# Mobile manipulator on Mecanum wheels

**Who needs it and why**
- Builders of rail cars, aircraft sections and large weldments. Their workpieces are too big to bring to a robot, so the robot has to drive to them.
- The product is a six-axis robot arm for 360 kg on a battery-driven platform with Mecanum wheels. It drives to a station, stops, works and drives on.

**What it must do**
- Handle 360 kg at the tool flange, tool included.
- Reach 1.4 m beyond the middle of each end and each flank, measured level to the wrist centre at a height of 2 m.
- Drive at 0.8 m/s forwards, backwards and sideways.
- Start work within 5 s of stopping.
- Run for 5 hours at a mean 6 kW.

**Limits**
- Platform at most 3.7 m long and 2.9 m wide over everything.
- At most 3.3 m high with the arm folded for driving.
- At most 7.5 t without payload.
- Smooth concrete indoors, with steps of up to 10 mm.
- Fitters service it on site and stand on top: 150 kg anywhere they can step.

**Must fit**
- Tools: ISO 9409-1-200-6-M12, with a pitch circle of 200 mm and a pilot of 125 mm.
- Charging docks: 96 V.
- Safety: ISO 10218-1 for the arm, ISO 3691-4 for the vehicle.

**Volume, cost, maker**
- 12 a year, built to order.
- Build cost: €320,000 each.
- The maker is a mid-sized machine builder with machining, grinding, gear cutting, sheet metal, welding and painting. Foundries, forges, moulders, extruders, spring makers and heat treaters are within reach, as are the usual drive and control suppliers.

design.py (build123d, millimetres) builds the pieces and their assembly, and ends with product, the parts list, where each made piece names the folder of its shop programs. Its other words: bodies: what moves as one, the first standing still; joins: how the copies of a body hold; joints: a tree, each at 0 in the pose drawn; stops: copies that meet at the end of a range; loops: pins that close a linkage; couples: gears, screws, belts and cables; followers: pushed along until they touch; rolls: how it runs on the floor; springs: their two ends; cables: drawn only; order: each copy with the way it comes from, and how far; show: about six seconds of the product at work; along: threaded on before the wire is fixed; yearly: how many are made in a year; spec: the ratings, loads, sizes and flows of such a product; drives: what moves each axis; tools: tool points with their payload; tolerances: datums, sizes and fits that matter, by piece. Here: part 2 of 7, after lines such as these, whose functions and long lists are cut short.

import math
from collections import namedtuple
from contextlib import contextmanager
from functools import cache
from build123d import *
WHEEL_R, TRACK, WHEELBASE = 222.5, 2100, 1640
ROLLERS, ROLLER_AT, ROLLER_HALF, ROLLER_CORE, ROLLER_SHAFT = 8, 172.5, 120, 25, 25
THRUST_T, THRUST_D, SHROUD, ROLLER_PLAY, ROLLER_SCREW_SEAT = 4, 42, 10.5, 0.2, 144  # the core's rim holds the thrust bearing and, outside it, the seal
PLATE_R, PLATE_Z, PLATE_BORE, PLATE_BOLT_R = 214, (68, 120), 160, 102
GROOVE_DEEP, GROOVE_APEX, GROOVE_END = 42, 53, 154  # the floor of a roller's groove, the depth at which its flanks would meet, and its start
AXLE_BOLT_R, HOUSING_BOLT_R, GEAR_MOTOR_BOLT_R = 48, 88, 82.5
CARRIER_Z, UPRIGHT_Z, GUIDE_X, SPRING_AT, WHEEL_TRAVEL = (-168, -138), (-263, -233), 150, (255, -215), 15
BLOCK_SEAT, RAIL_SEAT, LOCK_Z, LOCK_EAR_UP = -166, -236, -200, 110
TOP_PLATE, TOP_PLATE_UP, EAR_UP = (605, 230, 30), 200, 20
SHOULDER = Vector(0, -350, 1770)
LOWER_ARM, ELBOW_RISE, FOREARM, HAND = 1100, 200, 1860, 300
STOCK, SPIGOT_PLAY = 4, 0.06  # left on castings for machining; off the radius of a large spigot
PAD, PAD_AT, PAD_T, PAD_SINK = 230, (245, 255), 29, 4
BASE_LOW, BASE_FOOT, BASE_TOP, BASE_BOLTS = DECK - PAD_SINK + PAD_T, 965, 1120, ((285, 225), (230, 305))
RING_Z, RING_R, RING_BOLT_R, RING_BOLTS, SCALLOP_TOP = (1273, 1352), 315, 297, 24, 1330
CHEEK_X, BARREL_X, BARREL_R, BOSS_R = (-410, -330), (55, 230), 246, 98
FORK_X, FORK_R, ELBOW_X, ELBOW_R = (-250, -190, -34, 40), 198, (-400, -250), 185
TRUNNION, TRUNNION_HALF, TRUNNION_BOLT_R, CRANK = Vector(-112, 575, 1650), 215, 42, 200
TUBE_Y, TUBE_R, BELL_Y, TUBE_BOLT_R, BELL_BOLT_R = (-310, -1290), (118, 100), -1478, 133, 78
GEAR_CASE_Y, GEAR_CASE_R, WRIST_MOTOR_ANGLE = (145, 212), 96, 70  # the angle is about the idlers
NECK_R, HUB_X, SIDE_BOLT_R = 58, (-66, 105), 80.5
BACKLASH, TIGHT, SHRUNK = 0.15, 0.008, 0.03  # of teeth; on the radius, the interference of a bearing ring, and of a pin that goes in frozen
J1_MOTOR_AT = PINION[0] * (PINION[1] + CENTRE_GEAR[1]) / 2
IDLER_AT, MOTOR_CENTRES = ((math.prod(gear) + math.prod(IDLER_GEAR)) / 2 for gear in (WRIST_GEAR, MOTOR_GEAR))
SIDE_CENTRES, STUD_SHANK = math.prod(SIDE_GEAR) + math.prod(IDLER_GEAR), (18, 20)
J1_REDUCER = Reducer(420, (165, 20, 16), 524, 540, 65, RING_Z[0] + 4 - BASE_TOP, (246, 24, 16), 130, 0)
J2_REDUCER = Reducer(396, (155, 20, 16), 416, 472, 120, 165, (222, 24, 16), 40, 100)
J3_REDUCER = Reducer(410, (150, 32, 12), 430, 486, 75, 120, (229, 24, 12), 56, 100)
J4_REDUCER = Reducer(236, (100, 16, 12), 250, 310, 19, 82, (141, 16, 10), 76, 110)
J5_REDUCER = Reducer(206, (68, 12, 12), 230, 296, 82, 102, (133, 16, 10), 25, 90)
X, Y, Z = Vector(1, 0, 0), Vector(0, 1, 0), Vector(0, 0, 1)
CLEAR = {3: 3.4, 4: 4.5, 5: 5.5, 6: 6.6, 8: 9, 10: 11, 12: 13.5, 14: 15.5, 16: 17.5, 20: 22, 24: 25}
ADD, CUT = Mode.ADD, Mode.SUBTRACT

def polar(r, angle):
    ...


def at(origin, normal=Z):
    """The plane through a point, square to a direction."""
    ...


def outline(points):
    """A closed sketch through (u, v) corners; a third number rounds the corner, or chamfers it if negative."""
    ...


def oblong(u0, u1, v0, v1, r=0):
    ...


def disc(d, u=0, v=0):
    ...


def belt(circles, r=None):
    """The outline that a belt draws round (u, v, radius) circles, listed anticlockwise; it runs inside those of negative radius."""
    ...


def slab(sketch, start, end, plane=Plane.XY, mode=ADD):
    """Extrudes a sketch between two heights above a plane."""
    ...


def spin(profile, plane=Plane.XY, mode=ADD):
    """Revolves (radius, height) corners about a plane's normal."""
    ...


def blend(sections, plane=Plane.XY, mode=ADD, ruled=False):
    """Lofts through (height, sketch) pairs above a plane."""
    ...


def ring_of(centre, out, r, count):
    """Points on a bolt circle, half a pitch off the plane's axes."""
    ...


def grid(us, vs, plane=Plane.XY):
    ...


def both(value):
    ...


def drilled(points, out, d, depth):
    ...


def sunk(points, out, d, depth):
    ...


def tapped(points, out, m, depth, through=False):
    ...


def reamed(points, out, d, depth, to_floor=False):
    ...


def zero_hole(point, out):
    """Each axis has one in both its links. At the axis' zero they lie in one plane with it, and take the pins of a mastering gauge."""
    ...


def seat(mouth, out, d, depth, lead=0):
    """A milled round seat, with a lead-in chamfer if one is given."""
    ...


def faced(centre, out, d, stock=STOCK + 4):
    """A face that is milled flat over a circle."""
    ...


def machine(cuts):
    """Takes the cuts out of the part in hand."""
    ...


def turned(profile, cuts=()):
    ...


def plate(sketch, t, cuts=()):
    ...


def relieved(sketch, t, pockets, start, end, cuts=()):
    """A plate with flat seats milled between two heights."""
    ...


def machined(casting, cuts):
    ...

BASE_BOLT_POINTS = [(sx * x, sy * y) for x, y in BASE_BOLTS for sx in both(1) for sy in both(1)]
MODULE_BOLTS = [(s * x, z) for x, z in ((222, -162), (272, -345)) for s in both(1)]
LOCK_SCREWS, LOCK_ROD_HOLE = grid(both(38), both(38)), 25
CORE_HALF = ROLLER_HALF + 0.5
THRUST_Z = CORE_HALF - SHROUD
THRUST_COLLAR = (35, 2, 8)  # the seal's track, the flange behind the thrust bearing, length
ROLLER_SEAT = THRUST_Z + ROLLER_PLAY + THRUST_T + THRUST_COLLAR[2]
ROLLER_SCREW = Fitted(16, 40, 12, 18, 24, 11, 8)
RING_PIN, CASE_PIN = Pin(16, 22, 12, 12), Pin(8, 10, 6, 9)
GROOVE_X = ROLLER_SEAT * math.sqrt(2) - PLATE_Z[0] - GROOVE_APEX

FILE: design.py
PLATE_PROFILE = [(PLATE_BORE / 2, PLATE_Z[0], -1), (PLATE_R, PLATE_Z[0], -2), (PLATE_R, PLATE_Z[1] - 4, -7), (162, PLATE_Z[1] - 4), (160, PLATE_Z[1] - 2),
                 (130, PLATE_Z[1] - 2), (128, PLATE_Z[1]), (PLATE_BORE / 2, PLATE_Z[1], -2)]
PLATE_BOLTS = ring_of((0, 0, PLATE_Z[1]), Z, PLATE_BOLT_R, 6)


def roller_plane(hand, k):
    """The middle of roller k, with Z along its axis and Y pointing away from the axle."""
    turn = Rot(0, 0, 360 * k / ROLLERS)
    return Plane(turn * Location(Plane((0, ROLLER_AT, 0), x_dir=(1, 0, -hand), z_dir=(hand, 0, 1))))


PLATE_SINKS = [sunk(PLATE_BOLTS, Z, 20, 14)]
NOTCH_X, NOTCH_APEX, NOTCH_END = *[(ROLLER_SCREW_SEAT + s) / math.sqrt(2) for s in (13, -13)], ROLLER_AT - 13


def plate_holes(hand):
    axes = [roller_plane(hand, k) for k in range(ROLLERS)]
    jack, t = Vector(*polar(92, 44)), PLATE_Z[1] - PLATE_Z[0]  # a screw here pushes the plate off its hub
    return [drilled(PLATE_BOLTS, Z, CLEAR[12], t), drilled([jack + Z * PLATE_Z[0]], -Z, CLEAR[10], t - 20), tapped([jack + Z * PLATE_Z[1]], Z, 10, 20, through=True),
            reamed([(PLATE_BOLT_R, 0, PLATE_Z[0])], -Z, RING_PIN.head, RING_PIN.head_l + 2, to_floor=True),
            *[reamed([a.origin + a.z_dir * ROLLER_SCREW_SEAT], a.z_dir, ROLLER_SCREW.d, ROLLER_SCREW_SEAT - ROLLER_SEAT + 1) for a in axes]]


def vee_groove(x, start, apex, floor, face):
    """A groove of 90 degrees from a round start out to the rim; its floor may stop short of the apex."""
    side = [(abs(face - apex), face), (abs(floor - apex), floor)]
    half = outline([(0, face), *side, *[(0, floor)] * (floor != apex)])
    with BuildPart() as groove:
        slab(outline([(x + u, v) for u, v in side] + [(x - u, v) for u, v in side[::-1] if u]), -PLATE_R - 10, -start, Plane.XZ)
        revolve(Pos(x, start) * Rot(0, 0, 180) * (Plane.XZ * half), Axis((x, start, 0), Z), 180)
    return groove.part


def wheel_plate(hand):
    """The rollers' shafts seat on the flanks of the inner grooves, their fitted screws on those of the outer notches."""
    grooves = (vee_groove(hand * GROOVE_X, GROOVE_END, PLATE_Z[0] + GROOVE_APEX, PLATE_Z[0] + GROOVE_DEEP, PLATE_Z[0] - 1),
               vee_groove(hand * NOTCH_X, NOTCH_END, NOTCH_APEX, NOTCH_APEX, PLATE_Z[1] - 3))
    with BuildPart() as side:
        spin(PLATE_PROFILE)
        add([groove.rotate(Axis.Z, 360 * k / ROLLERS) for groove in grooves for k in range(ROLLERS)], mode=CUT)
        machine(PLATE_SINKS + plate_holes(hand))
    return side.part


def make_right_hand_wheel_plate():
    return wheel_plate(1)


def make_left_hand_wheel_plate():
    return wheel_plate(-1)


# The tyre is 25 thick at its crown: a wheel's 18.5 kN, without the ballast, squash it 13% at 6.7 MPa, and 8.6 MPa for the moment in which two rollers hand over. It runs on 9 past
# that point, and its round ends lie 1.5 inside the wheel's circle, so that they stay unloaded and the axle keeps its height.
TYRE_END, TYRE_EDGE = 30, 4
NEEDLE, SEAL_W, CORE_BORE = (32, 38), 4, 30  # HK2538
NEEDLE_Z = THRUST_Z - 1 - NEEDLE[1]


def make_roller_tyre():
    barrel = Edge.make_three_point_arc((TYRE_END, -ROLLER_HALF), (WHEEL_R - ROLLER_AT, 0), (TYRE_END, ROLLER_HALF))
    bore = Wire.make_polygon([(TYRE_END, ROLLER_HALF), (ROLLER_CORE, ROLLER_HALF), (ROLLER_CORE, -ROLLER_HALF), (TYRE_END, -ROLLER_HALF)], close=False)
    section = Face(Wire([barrel, *bore.edges()]))
    with BuildPart() as tyre:
        revolve(Plane.XZ * section.fillet_2d(TYRE_EDGE, section.vertices().group_by(Axis.X)[-1]), Axis.Z)
    return tyre.part


NEEDLE_SEAT_R = NEEDLE[0] / 2 - 0.01  # N6, for a drawn cup in steel
CORE_END = [(ROLLER_CORE, CORE_HALF), (THRUST_D / 2, CORE_HALF, -0.5), (THRUST_D / 2, THRUST_Z), (NEEDLE_SEAT_R, THRUST_Z, -0.5), (NEEDLE_SEAT_R, NEEDLE_Z), (CORE_BORE / 2, NEEDLE_Z)]
THRUST_COLLAR_PROFILE = [(ROLLER_SHAFT / 2 + 0.03, 0, -0.3), (THRUST_D / 2 - 0.5, 0), (THRUST_D / 2 - 0.5, THRUST_COLLAR[1]), (THRUST_COLLAR[0] / 2, THRUST_COLLAR[1]),
                         (THRUST_COLLAR[0] / 2, THRUST_COLLAR[2], -0.6), (ROLLER_SHAFT / 2 + 0.03, THRUST_COLLAR[2], -0.3)]


def both_ends(end):
    """The profile of a piece that is alike at both ends, from its upper half."""
    return [*[(p[0], -p[1], *p[2:]) for p in end[::-1]], *end]


CORE_PROFILE = both_ends(CORE_END)


def make_thrust_collar():
    return turned(THRUST_COLLAR_PROFILE)


def make_roller_core():
    return turned(CORE_PROFILE)


SOCKET_Z = ROLLER_SCREW_SEAT - ROLLER_SCREW.length - 1  # the shoulder stays clear of this floor, so that the head clamps
ROLLER_SHAFT_END = [(ROLLER_SHAFT / 2, ROLLER_SEAT, -1), (ROLLER_SCREW.d / 2, ROLLER_SEAT, -0.5), (ROLLER_SCREW.d / 2, SOCKET_Z), (0, SOCKET_Z)]
ROLLER_SHAFT_PROFILE = both_ends(ROLLER_SHAFT_END)
ROLLER_SHAFT_CUTS = [tapped([Z * s * SOCKET_Z], Z * s, ROLLER_SCREW.thread, ROLLER_SCREW.thread_l + 3) for s in both(1)]


def make_roller_shaft():
    return turned(ROLLER_SHAFT_PROFILE, ROLLER_SHAFT_CUTS)


WEB_Z, SPIGOT_R, HUB_R = (38, 78), PLATE_BORE / 2 - SPIGOT_PLAY, 118
HUB_PROFILE = [(72, -PLATE_Z[0] - 8, -1), (SPIGOT_R, -PLATE_Z[0] - 8, -1), (SPIGOT_R, -PLATE_Z[0]), (HUB_R, -PLATE_Z[0], -1), (HUB_R, PLATE_Z[0], -1), (SPIGOT_R, PLATE_Z[0]),
               (SPIGOT_R, WEB_Z[1], -1), (30, WEB_Z[1], -1), (30, WEB_Z[0], -1), (72, WEB_Z[0])]
AXLE_BOLTS = ring_of(Z * WEB_Z[1], Z, AXLE_BOLT_R, 6)
HUB_CUTS = [sunk(AXLE_BOLTS, Z, 26, 17), drilled([p - Z * 17 for p in AXLE_BOLTS], Z, CLEAR[16], WEB_Z[1] - WEB_Z[0] - 17),
            *[tapped(ring_of(Z * s * PLATE_Z[0], Z, PLATE_BOLT_R, 6), Z * s, 12, 26) for s in both(1)],
            *[reamed([(s * PLATE_BOLT_R, 0, s * PLATE_Z[0])], Z * s, RING_PIN.shank, RING_PIN.shank_l + 2, to_floor=True) for s in both(1)]]


def make_wheel_hub():
    return turned(HUB_PROFILE, HUB_CUTS)


# Axle, housing and suspension
TAPER_ROLLER_BEARING_BORE = 60  # bore
TAPER_ROLLER_BEARING_OD = 110  # outside diameter
TAPER_ROLLER_BEARING_T = 23.75  # width in all, back to back
TAPER_ROLLER_BEARING_B = 22  # width of the inner ring
TAPER_ROLLER_BEARING_CW = 19  # width of the outer ring
TAPER_ROLLER_BEARING_RI = 2  # inner ring: corner radius at the back, smallest
TAPER_ROLLER_BEARING_RO = 1.5  # outer ring: corner radius at the back, smallest
TAPER_ROLLER_BEARING_ROLLER = 11.8  # roller diameter, middle
TAPER_ROLLER_BEARING_N = 19  # rollers
TAPER_ROLLER_BEARING_ANGLE = 14.931  # outer raceway from the axis
TAPER_ROLLER_BEARING_LEAN = 13.126  # roller axis from the shaft's axis
TAPER_ROLLER_BEARING_APEX = -170.172  # height where the cones meet
TAPER_ROLLER_BEARING_S = 187.151  # from there to the roller's middle
TAPER, TAPER_Z, AXLE_END, SPLINE_END = (TAPER_ROLLER_BEARING_BORE, TAPER_ROLLER_BEARING_OD, TAPER_ROLLER_BEARING_T), (-106, -6), -125, -62
AXLE_SEAL, SPLINE_FLOAT = 75, 3  # the gearbox's shoulder stays this far from the axle's end
AXLE_WASHER, AXLE_RELIEF = (60.2, 75, 3), (28.5, TAPER_Z[0] - 2, TAPER_Z[0] + 4)  # the relief runs on under the cone, so the nut sets the pair with 6 to spare
AXLE_FILLET = 1.5  # at the outer cone's shoulder, inside the cone's own corner
AXLE_SPLINE = (8, 36, 40, 7)  # ISO 14: splines, minor and major diameter, width
AXLE_PROFILE = [(AXLE_SPLINE[1] / 2, AXLE_END, -0.5), (30, AXLE_END, -1.5), (30, AXLE_RELIEF[1]), *[(AXLE_RELIEF[0], z) for z in AXLE_RELIEF[1:]], (30, AXLE_RELIEF[2]),
                (30 + TIGHT, AXLE_RELIEF[2] + 1), (30 + TIGHT, TAPER_Z[1], AXLE_FILLET), (AXLE_SEAL / 2, TAPER_Z[1], -1), (AXLE_SEAL / 2, 10), (66, 10, -1), (66, WEB_Z[0], -1),
                (29.98, WEB_Z[0]), (29.98, WEB_Z[0] + 8, -1), (21, WEB_Z[0] + 8, -1), (21, SPLINE_END), (AXLE_SPLINE[1] / 2, SPLINE_END)]
AXLE_CUTS = [tapped(ring_of(Z * WEB_Z[0], Z, AXLE_BOLT_R, 6), Z, 16, WEB_Z[0] - 10, through=True)]
KEYS = {22: (6, 13.8), 25: (8, 15.8), 35: (10, 20.8)}  # DIN 6885: width, and the keyway's floor from the axis


def keyway(d, start, end):
    slab(oblong(0, KEYS[d][1], *both(KEYS[d][0] / 2)), start, end, mode=CUT)


def key(d, start, end):
    slab(oblong(0, KEYS[d][1] - 0.3, *both(KEYS[d][0] / 2 - 0.01)), start, end)


def spline_corners(play):
    count, minor, major, width = AXLE_SPLINE
    foot, tip, half = minor / 2 - 0.7, major / 2 + 20 * play, width / 2 + play
    return [tuple(Vector(u, v).rotate(Axis.Z, 360 * k / count))[:2] for k in range(count) for u, v in ((foot, -half), (tip, -half), (tip, half), (foot, half))]


def make_axle():
    with BuildPart() as axle:
        spin(AXLE_PROFILE)
        slab(outline(spline_corners(0.01)), AXLE_END, SPLINE_END, mode=CUT)
        machine(AXLE_CUTS)
    return axle.part


HOUSING_PROFILE = [(55, CARRIER_Z[1] - 6, -1), (65 - SPIGOT_PLAY, CARRIER_Z[1] - 6, -1), (65 - SPIGOT_PLAY, CARRIER_Z[1]), (102, CARRIER_Z[1], -1), (102, -122, -1), (69, -122), (69, 6, -1), (55, 6, -1),
                   (55, TAPER_Z[1] - TAPER[2]), (50, TAPER_Z[1] - TAPER[2]), (50, TAPER_Z[0] + TAPER[2]), (55, TAPER_Z[0] + TAPER[2])]
HOUSING_CUTS = [tapped(ring_of(Z * CARRIER_Z[1], Z, HOUSING_BOLT_R, 8), -Z, 12, 16, through=True)]


def make_axle_housing():
    return turned(HOUSING_PROFILE, HOUSING_CUTS)


CARRIER_T, BLOCK_SCREWS = CARRIER_Z[1] - CARRIER_Z[0], grid(both(37.5), both(47.5))
GUIDE_RAIL, GUIDE_BLOCK, BLOCK_SINK = (53, 48), (100, 205), BLOCK_SEAT - CARRIER_Z[0]  # size 55
CARRIER_BLOCK_SCREWS = [p + Vector(x, 0, CARRIER_T) for x in both(GUIDE_X) for p in BLOCK_SCREWS]
CARRIER_CUTS = [seat(Z * CARRIER_T, Z, 130, CARRIER_T, 1), sunk(CARRIER_BLOCK_SCREWS, Z, 20, 13), drilled([p - Z * 13 for p in CARRIER_BLOCK_SCREWS], Z, CLEAR[12], CARRIER_T - 13),
                sunk(ring_of((0, 0, 0), Z, HOUSING_BOLT_R, 8), -Z, 20, 13), drilled(ring_of(Z * 13, Z, HOUSING_BOLT_R, 8), -Z, CLEAR[12], CARRIER_T - 13),
                tapped(ring_of((0, 0, 0), Z, GEAR_MOTOR_BOLT_R, 4), -Z, 10, 20)]


def carrier_outline():
    half = [(215, -115, 10), (298, -45, 10), (298, 0), (205, 0, 6), (205, 110, 20), (130, TOP_PLATE_UP - WHEEL_TRAVEL, 10)]
    return outline(half + [(-p[0], *p[1:]) for p in half[::-1]])


def block_seats():
    """Milled after welding, like the rails' seats; the inner walls are the datum shoulders."""
    return [oblong(s * (GUIDE_X - GUIDE_BLOCK[0] / 2), s * 210, -130, GUIDE_BLOCK[1] / 2 + 11, 10) for s in both(1)]


def make_carrier():
    return relieved(carrier_outline(), CARRIER_T, block_seats(), 0, BLOCK_SINK, CARRIER_CUTS)


LOCK_EAR_CUTS = [tapped([Z * EAR_UP], Z, 16, EAR_UP, through=True)]


def make_lock_ear():
    return plate(outline([(-45, LOCK_Z - CARRIER_Z[0]), (45, LOCK_Z - CARRIER_Z[0]), (24, 24, 12), (-24, 24, 12)]), EAR_UP, LOCK_EAR_CUTS)


def make_spring_ear():
    return plate(oblong(-42, 42, -42, CARRIER_Z[1] - SPRING_AT[1], 6) - disc(33), EAR_UP)


SLEEVE, SLEEVE_L, STOP_WASHER = (30, 4.5), TOP_PLATE_UP + WHEEL_TRAVEL, (21, 44, 8)  # the sleeve guides the disc springs; the washer stops the rebound


def make_spring_sleeve():
    return plate(disc(SLEEVE[0]) - disc(SLEEVE[0] - 2 * SLEEVE[1]), SLEEVE_L)


# The top plate is drawn with Y running inward from the middle of the wheel.
TOP_PLATE_CUTS = [tapped([(x, -z, TOP_PLATE[2]) for x, z in MODULE_BOLTS], Z, 20, TOP_PLATE[2], through=True),
                  tapped([(x, -SPRING_AT[1], TOP_PLATE[2]) for x in both(SPRING_AT[0])], Z, 20, TOP_PLATE[2], through=True),
                  drilled([(0, -LOCK_Z, TOP_PLATE[2])], Z, LOCK_ROD_HOLE, TOP_PLATE[2])]


def make_top_plate():
    return plate(oblong(*both(TOP_PLATE[0] / 2), -CARRIER_Z[1], TOP_PLATE[1] - CARRIER_Z[1], 8), TOP_PLATE[2], TOP_PLATE_CUTS)


GUIDE_SCREW_V, GUIDE_V, UPRIGHT_T = (-90, 30, 150), (-120, 176), UPRIGHT_Z[1] - UPRIGHT_Z[0]
RAIL_SINK = UPRIGHT_Z[1] - RAIL_SEAT
UPRIGHT_CUTS = [drilled(grid(both(GUIDE_X), GUIDE_SCREW_V, Plane.XY.offset(UPRIGHT_T - RAIL_SINK)), Z, CLEAR[14], UPRIGHT_T - RAIL_SINK)]


def upright_outline():
    half = [(98, 115, 30), (98, -125, 6), (208, -125, 6), (208, TOP_PLATE_UP)]
    return outline(half + [(-p[0], *p[1:]) for p in half[::-1]])


def rail_seats():
    return [oblong(s * (GUIDE_X - GUIDE_RAIL[0] / 2), s * (GUIDE_X + GUIDE_RAIL[0] / 2 + 3.5), -140, GUIDE_V[1] + 11, 10) for s in both(1)]


def make_upright():
    return relieved(upright_outline(), UPRIGHT_T, rail_seats(), UPRIGHT_T - RAIL_SINK, UPRIGHT_T, UPRIGHT_CUTS)


GUSSET_T, GUSSET_X = 15, 188


def make_gusset():
    return plate(outline([(0, 0, -10), (92, 0), (92, -40, 10), (20, -260, 10), (0, -260)]), GUSSET_T)


# ---------------------------------------------------------------- arm: the links

ALONG_Y = Plane((0, 0, 0), x_dir=X, z_dir=-Y)  # sketches in x and z; heights run forward
FOREARM_AXIS = ALONG_Y.shift_origin((0, 0, ELBOW_RISE))


def bolts(spec, centre, out):
    return ring_of(centre, out, *spec[:2])


def drafted(u0, u1, v0, v1, r, rows, mode=ADD):
    """A rounded block through (height, how far it has drawn in) rows."""
    blend([(z, oblong(u0 + s, u1 - s, v0 + s, v1 - s, r)) for z, s in rows], mode=mode, ruled=True)


TOWER_FRONT, TOWER_Y, TOWER_TOP, BULGE_TOP, BASE_ROOF = 420, 580, 1240, 1105, 1085
BROW, RATING_PLATE, RATING_PLATE_X = (Vector(0, -376, 1066), Vector(0, -290, 1112)), (96, 80, 1), 112  # the edges of the slope in front, and the plate on it
PLUG_BOX_SCREWS = grid(both(160), (985, 1165), Plane.XZ.offset(-TOWER_Y))
BRACKET_SCREWS = grid([300], both(30), Plane.XY.offset(BULGE_TOP))
# J1's stop: the dog on the drum pushes a slider along a rod until this meets one of two buffers, 3 degrees past either end of the swing. A buffer takes 600 J
# in 25 mm, at 60 kN
SLIDER_AT, SLIDER_TRAVEL, SLIDER_L, SLIDER_Z, SLIDER_NOSE = Vector(0, 382, 1208), 52, 70, (-50, 50), (30, 80)
STOP_ROD, SWING_STOP = 35, (64, 50)
STOP_LUG_X = (SLIDER_TRAVEL + SLIDER_L / 2 + SWING_STOP[1], 178)
DOG_AT, DOG, DOG_TOOTH, DOG_SCREW_X = Vector(0, -258, 1228), (164, 28, 40), (40, 76), 64
BASE_CUTS = [
    faced((0, 0, BASE_LOW), -Z, 1300),
    sunk(bolts(J1_REDUCER.out_bolts, (0, 0, BASE_ROOF - STOCK), Z), -Z, 30, STOCK),
    drilled(bolts(J1_REDUCER.out_bolts, (0, 0, BASE_ROOF), Z), -Z, CLEAR[16], BASE_TOP + 6 + STOCK - BASE_ROOF),
    faced((0, 0, BASE_TOP + 4), Z, 530),
    seat((0, 0, BASE_TOP + 4), Z, J1_REDUCER.output + 0.2, 4, 1),
    sunk([(x, y, BASE_FOOT + 6) for x, y in BASE_BOLT_POINTS], Z, 44, 6),
    drilled([(x, y, BASE_FOOT) for x, y in BASE_BOLT_POINTS], Z, CLEAR[24], BASE_FOOT - BASE_LOW),
    tapped(BRACKET_SCREWS, Z, 8, 15),
    tapped(PLUG_BOX_SCREWS, Y, 8, 15),
    *[sunk([SLIDER_AT + out * STOP_LUG_X[1]], out, STOP_ROD, STOP_LUG_X[1] - STOP_LUG_X[0] + 2) for out in both(X)],
    STOP_ROD_SCREWS := tapped([(x, SLIDER_AT.Y, TOWER_TOP) for x in both(sum(STOP_LUG_X) / 2)], Z, 10, TOWER_TOP - SLIDER_AT.Z - STOP_ROD / 2 + 1, through=True),
    zero_hole((-315, 0, BULGE_TOP), Z),
]


@cache
def base_casting():
    low = BASE_LOW - STOCK
    with BuildPart() as base:
        drafted(-328, 328, -348, 348, 20, [(low, 0), (BASE_FOOT + 2, 2)])
        spin([(0, low), (306, low), (299, 1098, 25), (266, 1110, 8), (262, BASE_TOP + 4 + STOCK), (0, BASE_TOP + 4 + STOCK)])
        drafted(-356, 356, -182, 182, 14, [(low, 0), (1078, 5), (BULGE_TOP, 24)])
        blend([(low, oblong(-190, 190, -384, 500, 10)), *[(edge.Z, oblong(*both(half), edge.Y, 500, 10)) for edge, half in zip(BROW, (184, 180))]], ruled=True)
        drafted(-204, 204, TOWER_FRONT, TOWER_Y, 10, [(low, 0), (TOWER_TOP, 0)])
        for s in both(1):
            slab(outline([(SLIDER_AT.Y - 36, 1100), (TOWER_FRONT + 14, 1100), (TOWER_FRONT + 14, TOWER_TOP), (SLIDER_AT.Y - 36, TOWER_TOP, 6)]), *sorted(s * x for x in STOP_LUG_X), Plane.YZ)
        spin([(0, low), (282, low), (274, BASE_ROOF - STOCK, 25), (70, BASE_ROOF - STOCK), (68, BASE_TOP + 10), (0, BASE_TOP + 10)], mode=CUT)
        drafted(-332, 332, -158, 158, 14, [(low, 0), (1070, 6)], CUT)
        drafted(-166, 166, -360, 500, 14, [(low, 0), (1050, 5)], CUT)
        drafted(-182, 182, 440, TOWER_Y - 22, 14, [(low, 0), (TOWER_TOP - 22, 6)], CUT)
        slab(oblong(-400, 400, *both(PAD_AT[1] - PAD / 2)) + oblong(*both(PAD_AT[0] - PAD / 2), -400, 600) + oblong(-400, 400, 352, 600), low, BASE_LOW + 14, mode=CUT)
        slab(oblong(-100, 100, 960, 1100, 20), -TOWER_Y, 40 - TOWER_Y, ALONG_Y, CUT)  # window behind the plug box
    return base.part


def make_base():
    return machined(base_casting(), BASE_CUTS)


def make_rating_plate():
    return plate(oblong(*both(RATING_PLATE[0] / 2), *both(RATING_PLATE[1] / 2), 3), RATING_PLATE[2])


SLIDER_CUTS = [sunk([X * SLIDER_L / 2], X, STOP_ROD, SLIDER_L + 1)]
STOP_ROD_PROFILE = both_ends([(STOP_ROD / 2 - 0.08, STOP_LUG_X[1], -1.5), (0, STOP_LUG_X[1])])


def slider_outline():
    half = [(SLIDER_NOSE[0] / 2, -SLIDER_NOSE[1], 4), (SLIDER_NOSE[0] / 2, -38, 6), (SLIDER_L / 2, -38, 4), (SLIDER_L / 2, TOWER_FRONT - SLIDER_AT.Y - 1.5, 4)]
    return outline(half + [(-p[0], *p[1:]) for p in half[::-1]])


def make_stop_slider():
    """The tower's face keeps it from turning on its greased rod"""
    with BuildPart() as slider:
        slab(slider_outline(), *SLIDER_Z)
        machine(SLIDER_CUTS)
    return slider.part


def make_stop_rod():
    return turned(STOP_ROD_PROFILE)


DOG_SCREWS = [Vector(x, -DOG[1], DOG[2] / 2) for x in both(DOG_SCREW_X)]
DOG_CUTS = [sunk(DOG_SCREWS, -Y, 26, 17), drilled([p + Y * 17 for p in DOG_SCREWS], -Y, CLEAR[16], DOG[1] - 17)]


def dog_outline(stock=0):
    half = [(DOG_TOOTH[0] / 2, -DOG_TOOTH[1], 4), (DOG_TOOTH[0] / 2, -DOG[1], 8), (DOG[0] / 2, -DOG[1], 3), (DOG[0] / 2, stock)]
    return outline(half + [(-p[0], *p[1:]) for p in half[::-1]])


def make_swing_dog():
    return plate(dog_outline(), DOG[2], DOG_CUTS)


J2_FLANGE_X = FORK_X[3] + J2_REDUCER.start
SHOULDER_STOPS = ((208, -1), (36, 1))  # the angle of each buffer's seat, and the way round that it faces
SHOULDER_PADS = [(SHOULDER + Vector(105, *polar(285, angle)), Vector(0, *polar(1, angle + 90 * way))) for angle, way in SHOULDER_STOPS]
EAR_X = (TRUNNION.X + TRUNNION_HALF + 3, TRUNNION.X + TRUNNION_HALF + 83)
TRUNNION_MOUTHS = [(Vector(CHEEK_X[0], TRUNNION.Y, TRUNNION.Z), -X), (Vector(EAR_X[1], TRUNNION.Y, TRUNNION.Z), X)]
DOWELS = [Vector(*polar(250, angle), RING_Z[1]) for angle in both(150)]
TURRET_CUTS = [
    faced((0, 0, RING_Z[1]), -Z, 1000),
    tapped(ring_of((0, 0, RING_Z[1]), Z, RING_BOLT_R, RING_BOLTS), -Z, 16, 32),
    reamed(DOWELS, -Z, RING_PIN.head, RING_PIN.head_l + 1),
    seat(SHOULDER + X * (BARREL_X[1] + 1), X, J2_REDUCER.flange + 2, BARREL_X[1] + 1 - J2_FLANGE_X),
    seat(SHOULDER + X * J2_FLANGE_X, X, J2_REDUCER.body, 22, 1),
    tapped(bolts(J2_REDUCER.case_bolts, SHOULDER + X * J2_FLANGE_X, X), X, 16, 30),
    seat(SHOULDER + X * (CHEEK_X[0] - 1), -X, 125.02, 64, 1),  # H7, and 3 deeper than the support bearing, whose outer ring floats
    *[cut for mouth, out in TRUNNION_MOUTHS for cut in (
        seat(mouth + out * 8, out, 112, 16), seat(mouth - out * 8, out, 55, 76, 1), tapped(ring_of(mouth - out * 8, out, TRUNNION_BOLT_R, 8), out, 8, 18))],
    *[tapped([middle + X * x for x in both(28)], face, 8, 14) for middle, face in SHOULDER_PADS],
    zero_hole(SHOULDER + Vector(84, -BARREL_R - 8, 0), -Y),
    tapped([SHOULDER + Vector(BARREL_X[0], *polar(232, 223))], -X, 12, 16),  # for the transport strut
]


def cheek(inset):
    """The outline of the near cheek; inset runs from 0 in the wall to 1 at its face, where the belly draws in most."""
    edge = 13 * inset
    return belt([(-330 + 18 * inset, 1496 + 40 * inset, 140 - 30 * inset), (115 - 10 * inset, 1606 + 50 * inset, 250 - 20 * inset), (535, 1442, -118 - edge),
                 (TRUNNION.Y, TRUNNION.Z, 88 - edge), (130, 2470, -733 - edge), (SHOULDER.Y, SHOULDER.Z, BOSS_R - edge)])

@cache
def turret_casting():
    low, y, z = RING_Z[1] - STOCK, SHOULDER.Y, SHOULDER.Z
    with BuildPart() as turret:
        blend([(h, outline([(x0, y0, 150), (x1, y0, 220), (x1, y1, 250), (x0, y1, 250)])) for h, x0, x1, y0, y1 in (
            (low, -336, 318, -372, 330), (1368, -368, 320, -420, 345), (1405, -392, 320, -466, 355), (1460, -402, 320, -496, 360), (1530, -402, 320, -498, 360))])
        slab(outline([(-120, 1460, 0), (-120, 1600), (420, 1600), (420, 1410), (100, 1410, 60), (-30, 1460, 60)]), CHEEK_X[1] - 10, 400, Plane.YZ, CUT)
        slab(outline([(BARREL_X[1] - 22, 1600), (BARREL_X[1] - 22, 1440, 60), (330, 1375), (400, 1375), (400, 1600)]), -200, 600, ALONG_Y, CUT)
        blend([(CHEEK_X[0] + x, cheek(inset)) for x, inset in ((0, 1), (4, 0.66), (14, 0.33), (32, 0.1), (54, 0), (84, 0.03))], Plane.YZ)
        spin([(0, BARREL_X[0] - 4), (BARREL_R, BARREL_X[0] - 4, 12), (BARREL_R, BARREL_X[1], 7), (0, BARREL_X[1])], at(SHOULDER, X))
        blend([(h, oblong(BARREL_X[0] - 2, x1, y0, y1, 40)) for h, x1, y0, y1 in ((1385, 222, -404, -104), (1440, 226, -470, -104), (1520, 227, -514, -104), (1630, 227, -553, -108), (z - 30, 227, -584, -116))])
        slab(belt([(150, 1420, 40), (290, 1420, 40), (TRUNNION.Y, TRUNNION.Z, 84)]), EAR_X[0], EAR_X[1] - 26, Plane.YZ)
        slab(disc(160, TRUNNION.Y, TRUNNION.Z), *EAR_X, Plane.YZ)
        for angle, way in SHOULDER_STOPS:
            slab(Pos(y, z) * outline([polar(232, angle), polar(318, angle), (*polar(318, angle - 6 * way), 10), polar(232, angle - 32 * way)]), 62, 150, Plane.YZ)
        spin([(0, 220), (26, 220), (22, BARREL_R + 8, 5), (0, BARREL_R + 8)], at(SHOULDER + X * 84, -Y))  # boss of the zero hole
        slab(outline([(CHEEK_X[1], 2100), (CHEEK_X[1], 1456, 75), (BARREL_X[0], 1456, 75), (BARREL_X[0], 2100)]), -700, 700, ALONG_Y, CUT)
        drafted(CHEEK_X[1] + 10, BARREL_X[0] - 10, -445, 420, 60, [(1392, 14), (1560, 0)], CUT)
        slab(outline([(-340, 1392, 40), (140, 1392, 60), (290, 1470), (370, 1500), (420, 1570), (505, 1605, 25), (505, 1705, 25), (130, 1705), (-255, 1790, 12), (-285, 1665), (-425, 1665, 30), (-425, 1470, 40)]),
             CHEEK_X[1] - 22, CHEEK_X[1] + 40, Plane.YZ, CUT)
        scoop = Plane((CHEEK_X[0] - 1, 290, 0), x_dir=(-0.085, 1, 0), z_dir=(1, 0.085, 0))
        blend([(depth, belt([(-470, 1590, 108 + g), (-215, 1470, 40 + g), (20, 1645, 8 + g), (-170, 2150, -490 + g), (-495, 1705, 26 + g)])) for depth, g in ((-60, 34), (0, 0))], scoop, CUT)
        slab(oblong(-215, 110, 1372, 1394, 8), -420, -335, Plane.YZ, CUT)  # drain window
        slab(disc(44, TRUNNION.Y, TRUNNION.Z), CHEEK_X[0], EAR_X[1], Plane.YZ, CUT)
        slab(disc(170), low, 1470, mode=CUT)
        slab(oblong(J1_MOTOR_AT - 100, J1_MOTOR_AT + 100, -100, 100, 10), low, 1540, mode=CUT)
        slab(outline([(-385, 1405, 25), (-145, 1405, 25), (-145, 1500, 25), (-450, 1500, 25)]), 95, 340, Plane.YZ, CUT)
        slab(outline([(-400, 1415), (-140, 1415), (-140, 1700), (-545, 1700), (-515, 1600), (-470, 1490)]) - disc(2 * BARREL_R + 8, y, z), 88, 190, Plane.YZ, CUT)
        room, land, recess = J2_REDUCER.body / 2 + 3, J2_REDUCER.body / 2 - STOCK, J2_REDUCER.flange / 2 - 3
        spin([(0, 0), (room, 0), (room, J2_FLANGE_X - 20), (land, J2_FLANGE_X - 14), (land, J2_FLANGE_X + STOCK), (recess, J2_FLANGE_X + STOCK), (recess, 260), (0, 260)], at(SHOULDER, X), CUT)
        spin([(0, -420), (58, -420), (58, -354), (54, -354), (54, -310), (0, -310)], at(SHOULDER, X), CUT)
    return turret.part


def make_turret():
    return machined(turret_casting(), TURRET_CUTS)


CRANK_ANGLE = math.degrees(math.atan2(TRUNNION.Z - SHOULDER.Z, TRUNNION.Y - SHOULDER.Y))
CRANK_PIN = Vector(0, *polar(CRANK, CRANK_ANGLE))  # points at the trunnions when the lower arm is upright
ELBOW_AT, ELBOW_RECESS = Vector(0, 0, LOWER_ARM), 22
ELBOW_BOLTS = [p for p in bolts(J3_REDUCER.out_bolts, ELBOW_AT + X * (ELBOW_X[0] + ELBOW_RECESS), X) if p.Z > LOWER_ARM - 140]
# height, outer side, inner side, front, back
LOWER_ARM_ROWS = [(0, -247, 36, -192, 192), (150, -250, 36, -212, 172), (300, -268, 22, -228, 148), (440, -292, -22, -226, 128), (560, -322, -70, -220, 120),
                  (700, -358, -122, -212, 120), (850, -386, -185, -203, 138), (980, -395, -238, -190, 168), (1100, -396, -256, -179, 179)]
CUP_FLOOR, HOSE_PASSAGE_X = -274, -324
HOSE_ARM_HOLES = grid(both(22), [84])
HOSE_ARM_SCREWS = [ELBOW_AT + Vector(CUP_FLOOR, p.X, p.Y) for p in HOSE_ARM_HOLES]
ARM_PADS, ARM_PAD_Y, ARM_PAD_H = [(420, -290), (650, -346), (860, -388)], (-105, 25), 12
ELBOW_LUG_R, ELBOW_LUG_ANGLES = (260, 300), (236, 267)  # it meets the elbow's buffers
LUG_AT, ELBOW_PAD_X = Vector(100, *polar(284, 113)), -141
LOWER_ARM_CUTS = [
    faced(LUG_AT, X, 110),
    faced(X * FORK_X[3], X, 506),
    seat(X * FORK_X[3], X, J2_REDUCER.pilot, 8, 1),
    tapped(bolts(J2_REDUCER.out_bolts, X * FORK_X[3], X), X, 16, 34),
    seat(ELBOW_AT + X * (ELBOW_X[1] + 74), X, J3_REDUCER.flange + 12, 20),
    seat(ELBOW_AT + X * (ELBOW_X[1] + 54), X, J3_REDUCER.body + 10, 54),
    seat(ELBOW_AT + X * ELBOW_X[1], X, J3_REDUCER.pilot, 30, 1),
    seat(ELBOW_AT + X * (ELBOW_X[0] - 6), -X, 332, ELBOW_RECESS + 6),
    drilled(ELBOW_BOLTS, -X, CLEAR[12], ELBOW_X[1] - ELBOW_X[0] - ELBOW_RECESS),
    faced(X * -322, -X, 190),
    seat(X * -322, -X, 70, 70, 1),
    tapped(HOSE_ARM_SCREWS, -X, 8, 12),
    seat(CRANK_PIN + X * (FORK_X[0] - 8), -X, 50, FORK_X[1] - FORK_X[0] + 10),
    seat(CRANK_PIN + X * FORK_X[3], X, 50, FORK_X[3] - FORK_X[2] + 2),
]
LOWER_ARM_HOLES = [
    drilled([p for p in bolts(J2_REDUCER.out_bolts, X * (FORK_X[3] - 36), X) if p.Z < 40], X, 14, FORK_X[3] - FORK_X[2] - 36),  # the shoulder's tapped holes run through the leg
    tapped([(x - ARM_PAD_H, y, z) for z, x in ARM_PADS for y in (-98, 18)], -X, 8, 12),
    tapped([(FORK_X[0], *polar(108, angle)) for angle in (190, 225)], -X, 8, 12),  # for a hose clip
    zero_hole((10, -FORK_R, 0), -Y), zero_hole(ELBOW_AT + Vector(-290, ELBOW_R, 0), Y),
]


def lower_arm_body(wall=0, mode=ADD):
    rows = LOWER_ARM_ROWS[:-1] if wall else LOWER_ARM_ROWS
    blend([(z, oblong(x0 + wall, x1 - wall, y0 + wall, y1 - wall, 34 - wall / 2)) for z, x0, x1, y0, y1 in rows], mode=mode)


def lower_arm_core():
    rows = [(20, FORK_X[1] + 4, FORK_X[2] - 4, -140, 150), (105, -222, -16, -165, 142), (190, -229, 6, -194, 143),
            *[(z, x0 + 20, x1 - 20, y0 + 20, y1 - 20) for z, x0, x1, y0, y1 in LOWER_ARM_ROWS[2:8]], (1050, -376, -272, -163, 156)]
    with BuildPart() as core:
        blend([(z, oblong(x0, x1, y0, y1, 24)) for z, x0, x1, y0, y1 in rows])
        slab(disc(2 * ELBOW_R - 6, 0, LOWER_ARM), -420, -180, Plane.YZ, CUT)
        slab(disc(J3_REDUCER.body + 42, 0, LOWER_ARM), ELBOW_X[1] - 18, -180, Plane.YZ, CUT)
        slab(disc(60), -340, FORK_X[1] + 10, Plane.YZ)
    return core.part


@cache
def lower_arm_casting():
    with BuildPart() as arm:
        lower_arm_body()
        spin([(0, FORK_X[0]), (FORK_R, FORK_X[0], 22), (FORK_R, FORK_X[3] + STOCK, 10), (0, FORK_X[3] + STOCK)], Plane.YZ)
        spin([(0, -322 - STOCK), (82, -322 - STOCK, 6), (86, FORK_X[0] + 10), (0, FORK_X[0] + 10)], Plane.YZ)
        spin([(0, ELBOW_X[0]), (ELBOW_R, ELBOW_X[0], 12), (ELBOW_R, ELBOW_X[1] + STOCK, 8), (0, ELBOW_X[1] + STOCK)], at(ELBOW_AT, X))
        slab(belt([(CRANK_PIN.Y - 60, CRANK_PIN.Z), (CRANK_PIN.Y, CRANK_PIN.Z)], 52), FORK_X[0] - 2, FORK_X[3] + 2, Plane.YZ)
        for z, x in ARM_PADS:
            slab(belt([(y, z) for y in ARM_PAD_Y], 21), x - ARM_PAD_H, x + 14, Plane.YZ)
        slab(outline([(-308, 535), (-337, 565, 6), (-337, 640), (-322, 640)]), -84, 184, ALONG_Y)  # the step across the outer side
        slab(outline([(u, v, 8) for u, v in (polar(260, 106), polar(308, 106), polar(308, 120), polar(260, 120))]), 0, LUG_AT.X + STOCK, Plane.YZ)  # stop lug
        slab(Pos(0, LOWER_ARM) * outline([(*polar(r, angle), 6) for angle, way in zip(ELBOW_LUG_ANGLES, (1, -1)) for r in ELBOW_LUG_R[::way]]), -230, ELBOW_PAD_X + 12, Plane.YZ)
        add(lower_arm_core(), mode=CUT)
        slab(oblong(*FORK_X[1:3], -300, 78, 45), -300, 300, ALONG_Y, CUT)
        slab(oblong(-260, 300, -260, 110) - belt([(0, 0, 132), (CRANK_PIN.Y, CRANK_PIN.Z, 54), (160, 140, 50), (-172, 128, 52)]), -300, FORK_X[1] + 46, Plane.YZ, CUT)
        spin([(0, FORK_X[2] - 50), (112, FORK_X[2] - 50), (112, FORK_X[2]), (104, FORK_X[2] + 22, 10), (0, FORK_X[2] + 22)], Plane.YZ, CUT)
        spin([(0, -410), (162, -410), (162, ELBOW_X[0] + ELBOW_RECESS - STOCK), (132, ELBOW_X[0] + ELBOW_RECESS - STOCK), (128, CUP_FLOOR, 14), (0, CUP_FLOOR)], at(ELBOW_AT, X), CUT)
        slab(disc(84, HOSE_PASSAGE_X, 0), 880, LOWER_ARM - 100, mode=CUT)
    return arm.part


def make_lower_arm():
    return machined(lower_arm_casting(), LOWER_ARM_CUTS + LOWER_ARM_HOLES)


J3_FACE_X = ELBOW_X[1] + J3_REDUCER.end + 15
WRIST_MOTOR_AT = [(IDLER_AT + u, ELBOW_RISE + v) for u, v in (polar(MOTOR_CENTRES, a) for a in both(WRIST_MOTOR_ANGLE))]  # J5, J4
GEAR_CENTRES = [(0, ELBOW_RISE), *WRIST_MOTOR_AT]
CASE_SCREWS = [(u + du, v + dv) for (u, v), angles in zip(GEAR_CENTRES, ((110, 180, 250), (262, 345), (15, 98))) for du, dv in (polar(GEAR_CASE_R - 7.5, a) for a in angles)]
CASE_PINS = [(u + du, v + dv) for (u, v), angle in zip(GEAR_CENTRES[::2], (215, 74)) for du, dv in [polar(GEAR_CASE_R - 7.5, angle)]]
KEEPER_SCREWS, KEEPER_PLANE = grid([15], both(85)), at((0, GEAR_CASE_Y[0], ELBOW_RISE), Y)  # beside the J4 and J5 gears
SHAFT_SEALS = {"J4": (68, 100, 10), "J5": (55, 70, 8), "J6": (35, 47, 7), "Side": (25, 47, 7)}  # they keep the oil with the spur gears
CLAMP_AT, CLAMP_WAY = Vector(-20, -160, 352), Vector(0.8, -0.6, 0)
JUNCTION_Y, JUNCTION_T, JUNCTION_SCREWS = -200, 45, [(x, z) for x in (-10, 130) for z in (-100, 30)]
MOTOR_BOX_AT, MOTOR_BOX_SCREWS = Vector(122, 10, 215), grid(both(62), both(32))
ELBOW_STOPS = ((80, -1), (150, 1))  # as at the shoulder; all four are met a few degrees past the controller's limits
ELBOW_PADS = [(Vector(ELBOW_PAD_X, *polar(277, angle)), Vector(0, *polar(1, angle + 90 * way))) for angle, way in ELBOW_STOPS]
J3_CASE_BOLTS = bolts(J3_REDUCER.case_bolts, X * J3_FACE_X, X)
J3_WALL_BOLTS = [p for p in J3_CASE_BOLTS if p.Z > 130 > p.Y]  # these holes run on through the housing's wall
ELBOW_CUTS = [
    seat(X * (J3_FACE_X - 40), -X, J3_REDUCER.flange + 6, 40),
    seat(X * J3_FACE_X, -X, 300, 30, 1),
    tapped([p for p in J3_CASE_BOLTS if p not in J3_WALL_BOLTS], -X, 12, 23),
    tapped(J3_WALL_BOLTS, -X, 12, 35),
    faced((0, TUBE_Y[0], ELBOW_RISE), -Y, 320),
    seat((0, TUBE_Y[0], ELBOW_RISE), -Y, 210, 10, 1),
    tapped(ring_of((0, TUBE_Y[0], ELBOW_RISE), Y, TUBE_BOLT_R, 16), -Y, 12, 23),
    seat((0, GEAR_CASE_Y[0], ELBOW_RISE), Y, 110, 20, 1),
    J4_SEAL_SEAT := seat((0, GEAR_CASE_Y[0] - 20, ELBOW_RISE), Y, SHAFT_SEALS["J4"][1], 12, 1),
    reamed([(IDLER_AT, GEAR_CASE_Y[0], ELBOW_RISE)], Y, STUD_SHANK[0], STUD_SHANK[1] + 1),
    tapped([(x, GEAR_CASE_Y[0], z) for x, z in CASE_SCREWS], Y, 8, 15),
    tapped([KEEPER_PLANE.from_local_coords(p) for p in KEEPER_SCREWS], Y, 6, 14),
    reamed([(x, GEAR_CASE_Y[0], z) for x, z in CASE_PINS], Y, CASE_PIN.shank, CASE_PIN.shank_l + 2),
]
ELBOW_HOLES = [
    zero_hole((-50, 177, 0), Y),
    tapped([(ELBOW_PAD_X - 15, *polar(280, ELBOW_STOPS[0][0] + 7))], -X, 12, 20),  # for the transport strut
    tapped([CLAMP_AT + CLAMP_WAY.cross(Z) * s for s in both(46)], Z, 8, 14),
    tapped([(x, JUNCTION_Y, z) for x, z in JUNCTION_SCREWS], -Y, 6, 12),
    tapped([at(MOTOR_BOX_AT, X).from_local_coords(p) for p in MOTOR_BOX_SCREWS], X, 6, 12),
    *[tapped([middle + face.cross(X) * s for s in both(18)], face, 6, 10) for middle, face in ELBOW_PADS],
]
ELBOW_ROWS = [(-118, -100, 110, 104, 338, 50), (0, -104, 112, 102, 338, 55), (130, -108, 116, 100, 336, 66), (225, -122, 126, 76, 332, 105), (285, -134, 134, 66, 334, 130)]


@cache
def elbow_casting():
    with BuildPart() as elbow:
        blend([(s, oblong(x0, x1, z0, z1, r)) for s, x0, x1, z0, z1, r in ELBOW_ROWS], ALONG_Y)
        spin([(0, 278), (150, 278, 8), (150, -TUBE_Y[0] + STOCK), (0, -TUBE_Y[0] + STOCK)], FOREARM_AXIS)
        slab(belt(GEAR_CENTRES, GEAR_CASE_R), -GEAR_CASE_Y[0] - STOCK, -112, ALONG_Y)
        spin([(0, J3_FACE_X - STOCK), (J3_REDUCER.flange / 2, J3_FACE_X - STOCK), (J3_REDUCER.flange / 2, -98, 4), (200, -98), (196, -76, 6), (178, -72, 6), (176, -25, 6), (0, -25)], Plane.YZ)
        slab(outline([(-85, -120, 20), (150, -120, 20), (150, 60, 20), (90, 130), (-85, 130)]), 172, -JUNCTION_Y, ALONG_Y)
        slab(outline([(-180, -60), (-150, -60), (-150, 110), (-180, 110)]), -88, -28, Plane.YZ)
        spin([(0, -34), (50, -34), (52, -20), (62, -16, 4), (62, 0), (0, 0)], at(CLAMP_AT))
        slab(oblong(-76, 76, -46, 46, 10), -20, 0, at(MOTOR_BOX_AT, X))
        for angle, way in ELBOW_STOPS:
            slab(outline([polar(250, angle), polar(306, angle), (*polar(306, angle - 11 * way), 14), polar(250, angle - 19 * way)]), ELBOW_PAD_X - 15, -40, Plane.YZ)
        blend([(s, oblong(x0 + 17, x1 - 17, z0 + 17, z1 - 17, r - 17)) for s, x0, x1, z0, z1, r in [(-104, *ELBOW_ROWS[0][1:]), *ELBOW_ROWS[1:4]] + [(268, -118, 118, 82, 318, 116)]], ALONG_Y, CUT)
        spin([(0, -155), (51, -155), (51, -129), (47, -129), (47, 250), (98, 250), (98, 320), (0, 320)], FOREARM_AXIS, CUT)
        spin([(0, -160), (146, -160), (146, -92), (155, -84), (155, -20), (0, -20)], Plane.YZ, CUT)
        slab(oblong(-80, -20, -112, 104), 100, 175, mode=CUT)  # squares off the window between the two rooms
    return elbow.part


def make_elbow():
    with BuildPart() as elbow:
        add(elbow_casting())
        slab(belt(GEAR_CENTRES, GEAR_CASE_R + 1), -GEAR_CASE_Y[0] - STOCK, -GEAR_CASE_Y[0], ALONG_Y, CUT)
        machine(ELBOW_CUTS + ELBOW_HOLES)
    return elbow.part


TUBE_L, BELL_L = TUBE_Y[0] - TUBE_Y[1], TUBE_Y[1] - BELL_Y
TUBE_CUTS = [drilled(ring_of((0, 0, 0), Z, TUBE_BOLT_R, 16), -Z, CLEAR[12], 25), tapped(ring_of((0, 0, TUBE_L), Z, BELL_BOLT_R, 12), Z, 12, 23)]
TUBE_OUTSIDE = [(TUBE_R[0] + 3, 25), (TUBE_R[0], 60), (TUBE_R[1] + 8, 330, 2000), (TUBE_R[1], TUBE_L - 40)]
TUBE_STEADY, TUBE_WEB_R, TUBE_CLIP = (60, 85, 13), 39, ("J4 bore circlip", 0, -1)  # ball bearing 61912 between a web and a circlip
NAME_PAD_X, NAME_PAD_HALF, NAME_PAD_Z, CABLE_PAD_Y, CABLE_PAD_Z = 113, 42, (300, 685), 110, (570, 676)
PAD_WALL = 10  # the core follows the name pads, and keeps the wall even
TUBE_INSIDE = [(56, TUBE_L - 34), (TUBE_R[1] - 11, TUBE_L - 50, 12), (TUBE_R[1] - 3, 330), (TUBE_R[0] - 12, 70, 30), (92, 30), (70, 22), (TUBE_WEB_R, 22)]
TUBE_PROFILE = [(TUBE_WEB_R, TUBE_STEADY[2]), (TUBE_STEADY[1] / 2, TUBE_STEADY[2]), (TUBE_STEADY[1] / 2, -8, -1), (105 - SPIGOT_PLAY, -8, -1), (105 - SPIGOT_PLAY, 0), (150, 0, -1), (150, 25), *TUBE_OUTSIDE, (TUBE_R[1], TUBE_L), (60, TUBE_L, -1), (60, TUBE_L - 12), (56, TUBE_L - 12), *TUBE_INSIDE]
TUBE_CASTING = [(TUBE_WEB_R, -8 - STOCK), (105 + STOCK, -8 - STOCK), (105 + STOCK, -STOCK), (150 + STOCK, -STOCK), (150 + STOCK, 25), *TUBE_OUTSIDE, (TUBE_R[1], TUBE_L + STOCK), (56, TUBE_L + STOCK), *TUBE_INSIDE]


def name_pad_core():
    with BuildPart() as core:
        slab(oblong(*both(NAME_PAD_HALF - PAD_WALL), NAME_PAD_Z[0] + PAD_WALL, NAME_PAD_Z[1] - PAD_WALL), *both(NAME_PAD_X - PAD_WALL), Plane.YZ)
        fillet(core.edges(), 3)
    return core.part


def forearm_tube(profile, cuts=()):
    with BuildPart() as tube:
        slab(oblong(*both(NAME_PAD_HALF), *NAME_PAD_Z, 14), *both(NAME_PAD_X), Plane.YZ)
        for z in CABLE_PAD_Z:
            slab(oblong(-45, 45, z - 15, z + 15, 6), -CABLE_PAD_Y, 0, Plane.XZ)  # pads for tool cables
        slab(disc(2 * TUBE_R[1]), 0, TUBE_L, mode=CUT)
        spin(profile)
        add(name_pad_core(), mode=CUT)
        machine(cuts)
    return tube.part


def make_forearm_tube():
    with BuildPart() as tube:
        add(forearm_tube(TUBE_PROFILE, TUBE_CUTS))
        cut_groove(*TUBE_CLIP)
    return tube.part


BELL_PLUGS = [tapped([way * 154 + Z * 157], way, 10, 34, through=True) for way in (Vector(*polar(1, angle)) for angle in both(45))]
BELL_CUTS = [drilled(ring_of((0, 0, 0), Z, BELL_BOLT_R, 12), -Z, CLEAR[12], 36), tapped(bolts(J4_REDUCER.case_bolts, (0, 0, BELL_L), Z), Z, 10, 21), *BELL_PLUGS, zero_hole((0, 154, 165), Y)]
BELL_SEAL = (60, 100, 10)  # closes the J4 reducer's grease room
BELL_OUTSIDE, BELL_INSIDE = [(TUBE_R[1] + 2, 58, 20), (130, 72, 20), (154, 140, 40)], [(110, 92), (91, 76), (89, 36), (46, 36)]
BELL_PROFILE = [(46, BELL_SEAL[2] - 8), (BELL_SEAL[1] / 2, BELL_SEAL[2] - 8), (BELL_SEAL[1] / 2, -8, -1), (60 - SPIGOT_PLAY, -8, -1), (60 - SPIGOT_PLAY, 0), (TUBE_R[1], 0), *BELL_OUTSIDE, (154, BELL_L), (J4_REDUCER.body / 2, BELL_L, -1), (J4_REDUCER.body / 2, 165), (121, 165), (121, 150), *BELL_INSIDE]
BELL_CASTING = [(46, -8 - STOCK), (60 + STOCK, -8 - STOCK), (60 + STOCK, -STOCK), (TUBE_R[1], -STOCK), (TUBE_R[1], 0), *BELL_OUTSIDE, (154, BELL_L + STOCK), (121, BELL_L + STOCK), (121, 150), *BELL_INSIDE]


def make_forearm_bell():
    return turned(BELL_PROFILE, BELL_CUTS)


WRIST_FACE = FOREARM + BELL_Y - J4_REDUCER.end  # from the wrist centre back to the J4 output
J5_BOLTS = [p for p in bolts(J5_REDUCER.out_bolts, X * HUB_X[0], X) if p.Y < 60]
# The neck cartridge sits in two seats that are bored in line from the flange
NECK_FLOOR, NECK_BORE, NECK_NOSE, NECK_FRONT, NECK_FLANGE_T, SHIM_T = WRIST_FACE - 21, 90, 43, (162, 186), 9, 1
NECK_SCREWS, NECK_SEAT_L, NECK_CORED = ring_of((0, 0, 0), Z, 50, 6), 24, NECK_BORE - 4
WRIST_FLANGE_R, WRIST_FLANGE_T, HEAD_SEAT_R = 125, 28, 88  # outside this radius the flange is milled flat for its screws' heads
HEAD_SEAT = WRIST_FACE - WRIST_FLANGE_T
WRIST_CUTS = [
    faced(Y * WRIST_FACE, Y, 270),
    seat(Y * WRIST_FACE, Y, J4_REDUCER.pilot, WRIST_FACE - NECK_FLOOR, 1),
    drilled(bolts(J4_REDUCER.out_bolts, Y * WRIST_FACE, Y), Y, CLEAR[12], WRIST_FLANGE_T),
    seat(X * (HUB_X[0] - 8), -X, 232, 8),
    seat(X * HUB_X[0], -X, J5_REDUCER.pilot, 8, 1),
    tapped(J5_BOLTS, -X, 12, 21),
    faced(X * HUB_X[1], X, 160),
    seat(X * HUB_X[1], X, 100, 18, 1),
    seat(Y * NECK_FLOOR, Y, NECK_BORE, NECK_SEAT_L + 4, 0.5),
    tapped([at(Y * NECK_FLOOR, Y).from_local_coords(p) for p in NECK_SCREWS], Y, 5, 12),
]
NECK_FRONT_SEAT = seat(Y * (NECK_FRONT[1] + 4), Y, NECK_BORE, NECK_FRONT[1] - NECK_FRONT[0] + 10)
WRIST_PLUGS = [tapped([X * 15 + way * 67.5], way, 10, 20, through=True) for way in (Vector(0, *polar(1, 180 + angle)) for angle in both(45))]
MARK_PAD = 4  # the height of the cast pads that take a pointer
WRIST_HOLES = [*WRIST_PLUGS, zero_hole((0, WRIST_FACE - 14, WRIST_FLANGE_R), Z), zero_hole((-54, 0, 85), Z), tapped([(-WRIST_FLANGE_R - MARK_PAD, WRIST_FACE - 14, z) for z in both(14)], -X, 4, 7)]


@cache
def wrist_casting():
    front, back = HEAD_SEAT - STOCK, WRIST_FACE + STOCK
    with BuildPart() as wrist:
        spin([(0, 0), (NECK_R, 0), (NECK_R, 232, 40), (81.5, front), (WRIST_FLANGE_R, front, 9), (WRIST_FLANGE_R, back), (0, back)], at((0, 0, 0), Y))
        slab(oblong(WRIST_FACE - 24, WRIST_FACE - 3, -26, 26, 4), -WRIST_FLANGE_R - MARK_PAD, -115, Plane.YZ)
        spin([(0, HUB_X[0] - STOCK), (85, HUB_X[0] - STOCK), (85, -38, 5), (68, -30, 8), (66, HUB_X[1] + STOCK), (0, HUB_X[1] + STOCK)], Plane.YZ)
        spin([(0, -80), (41, -80), (41, -50), (49, -42), (49, 70), (44, 76), (44, 120), (0, 120)], Plane.YZ, CUT)
        land = NECK_CORED / 2
        spin([(0, 0), (47.5, 0), (47.5, NECK_FRONT[0] - 4), (land, NECK_FRONT[0]), (land, NECK_FRONT[1]), (47.5, NECK_FRONT[1] + 4), (47.5, NECK_FLOOR - NECK_SEAT_L - 4), (land, NECK_FLOOR - NECK_SEAT_L), (land, back), (0, back)],
             at((0, 0, 0), Y), CUT)
    return wrist.part


def make_wrist_body():
    with BuildPart() as wrist:
        add(wrist_casting())
        slab(disc(2 * WRIST_FLANGE_R + 2) - disc(2 * HEAD_SEAT_R), HEAD_SEAT - STOCK - 1, HEAD_SEAT, at((0, 0, 0), Y), CUT)
        machine([*WRIST_CUTS, NECK_FRONT_SEAT, *WRIST_HOLES])
    return wrist.part


SIDE_AXES = [(0, 0), (-SIDE_CENTRES, 0)]  # y and z of the two cross shafts
SIDE_SCREWS = [(y + u, v) for (y, _), angles in zip(SIDE_AXES, ((-90, -30, 30, 90), (100, 260))) for u, v in (polar(SIDE_BOLT_R, a) for a in angles)]
CARTRIDGE_BOLT_R = 42
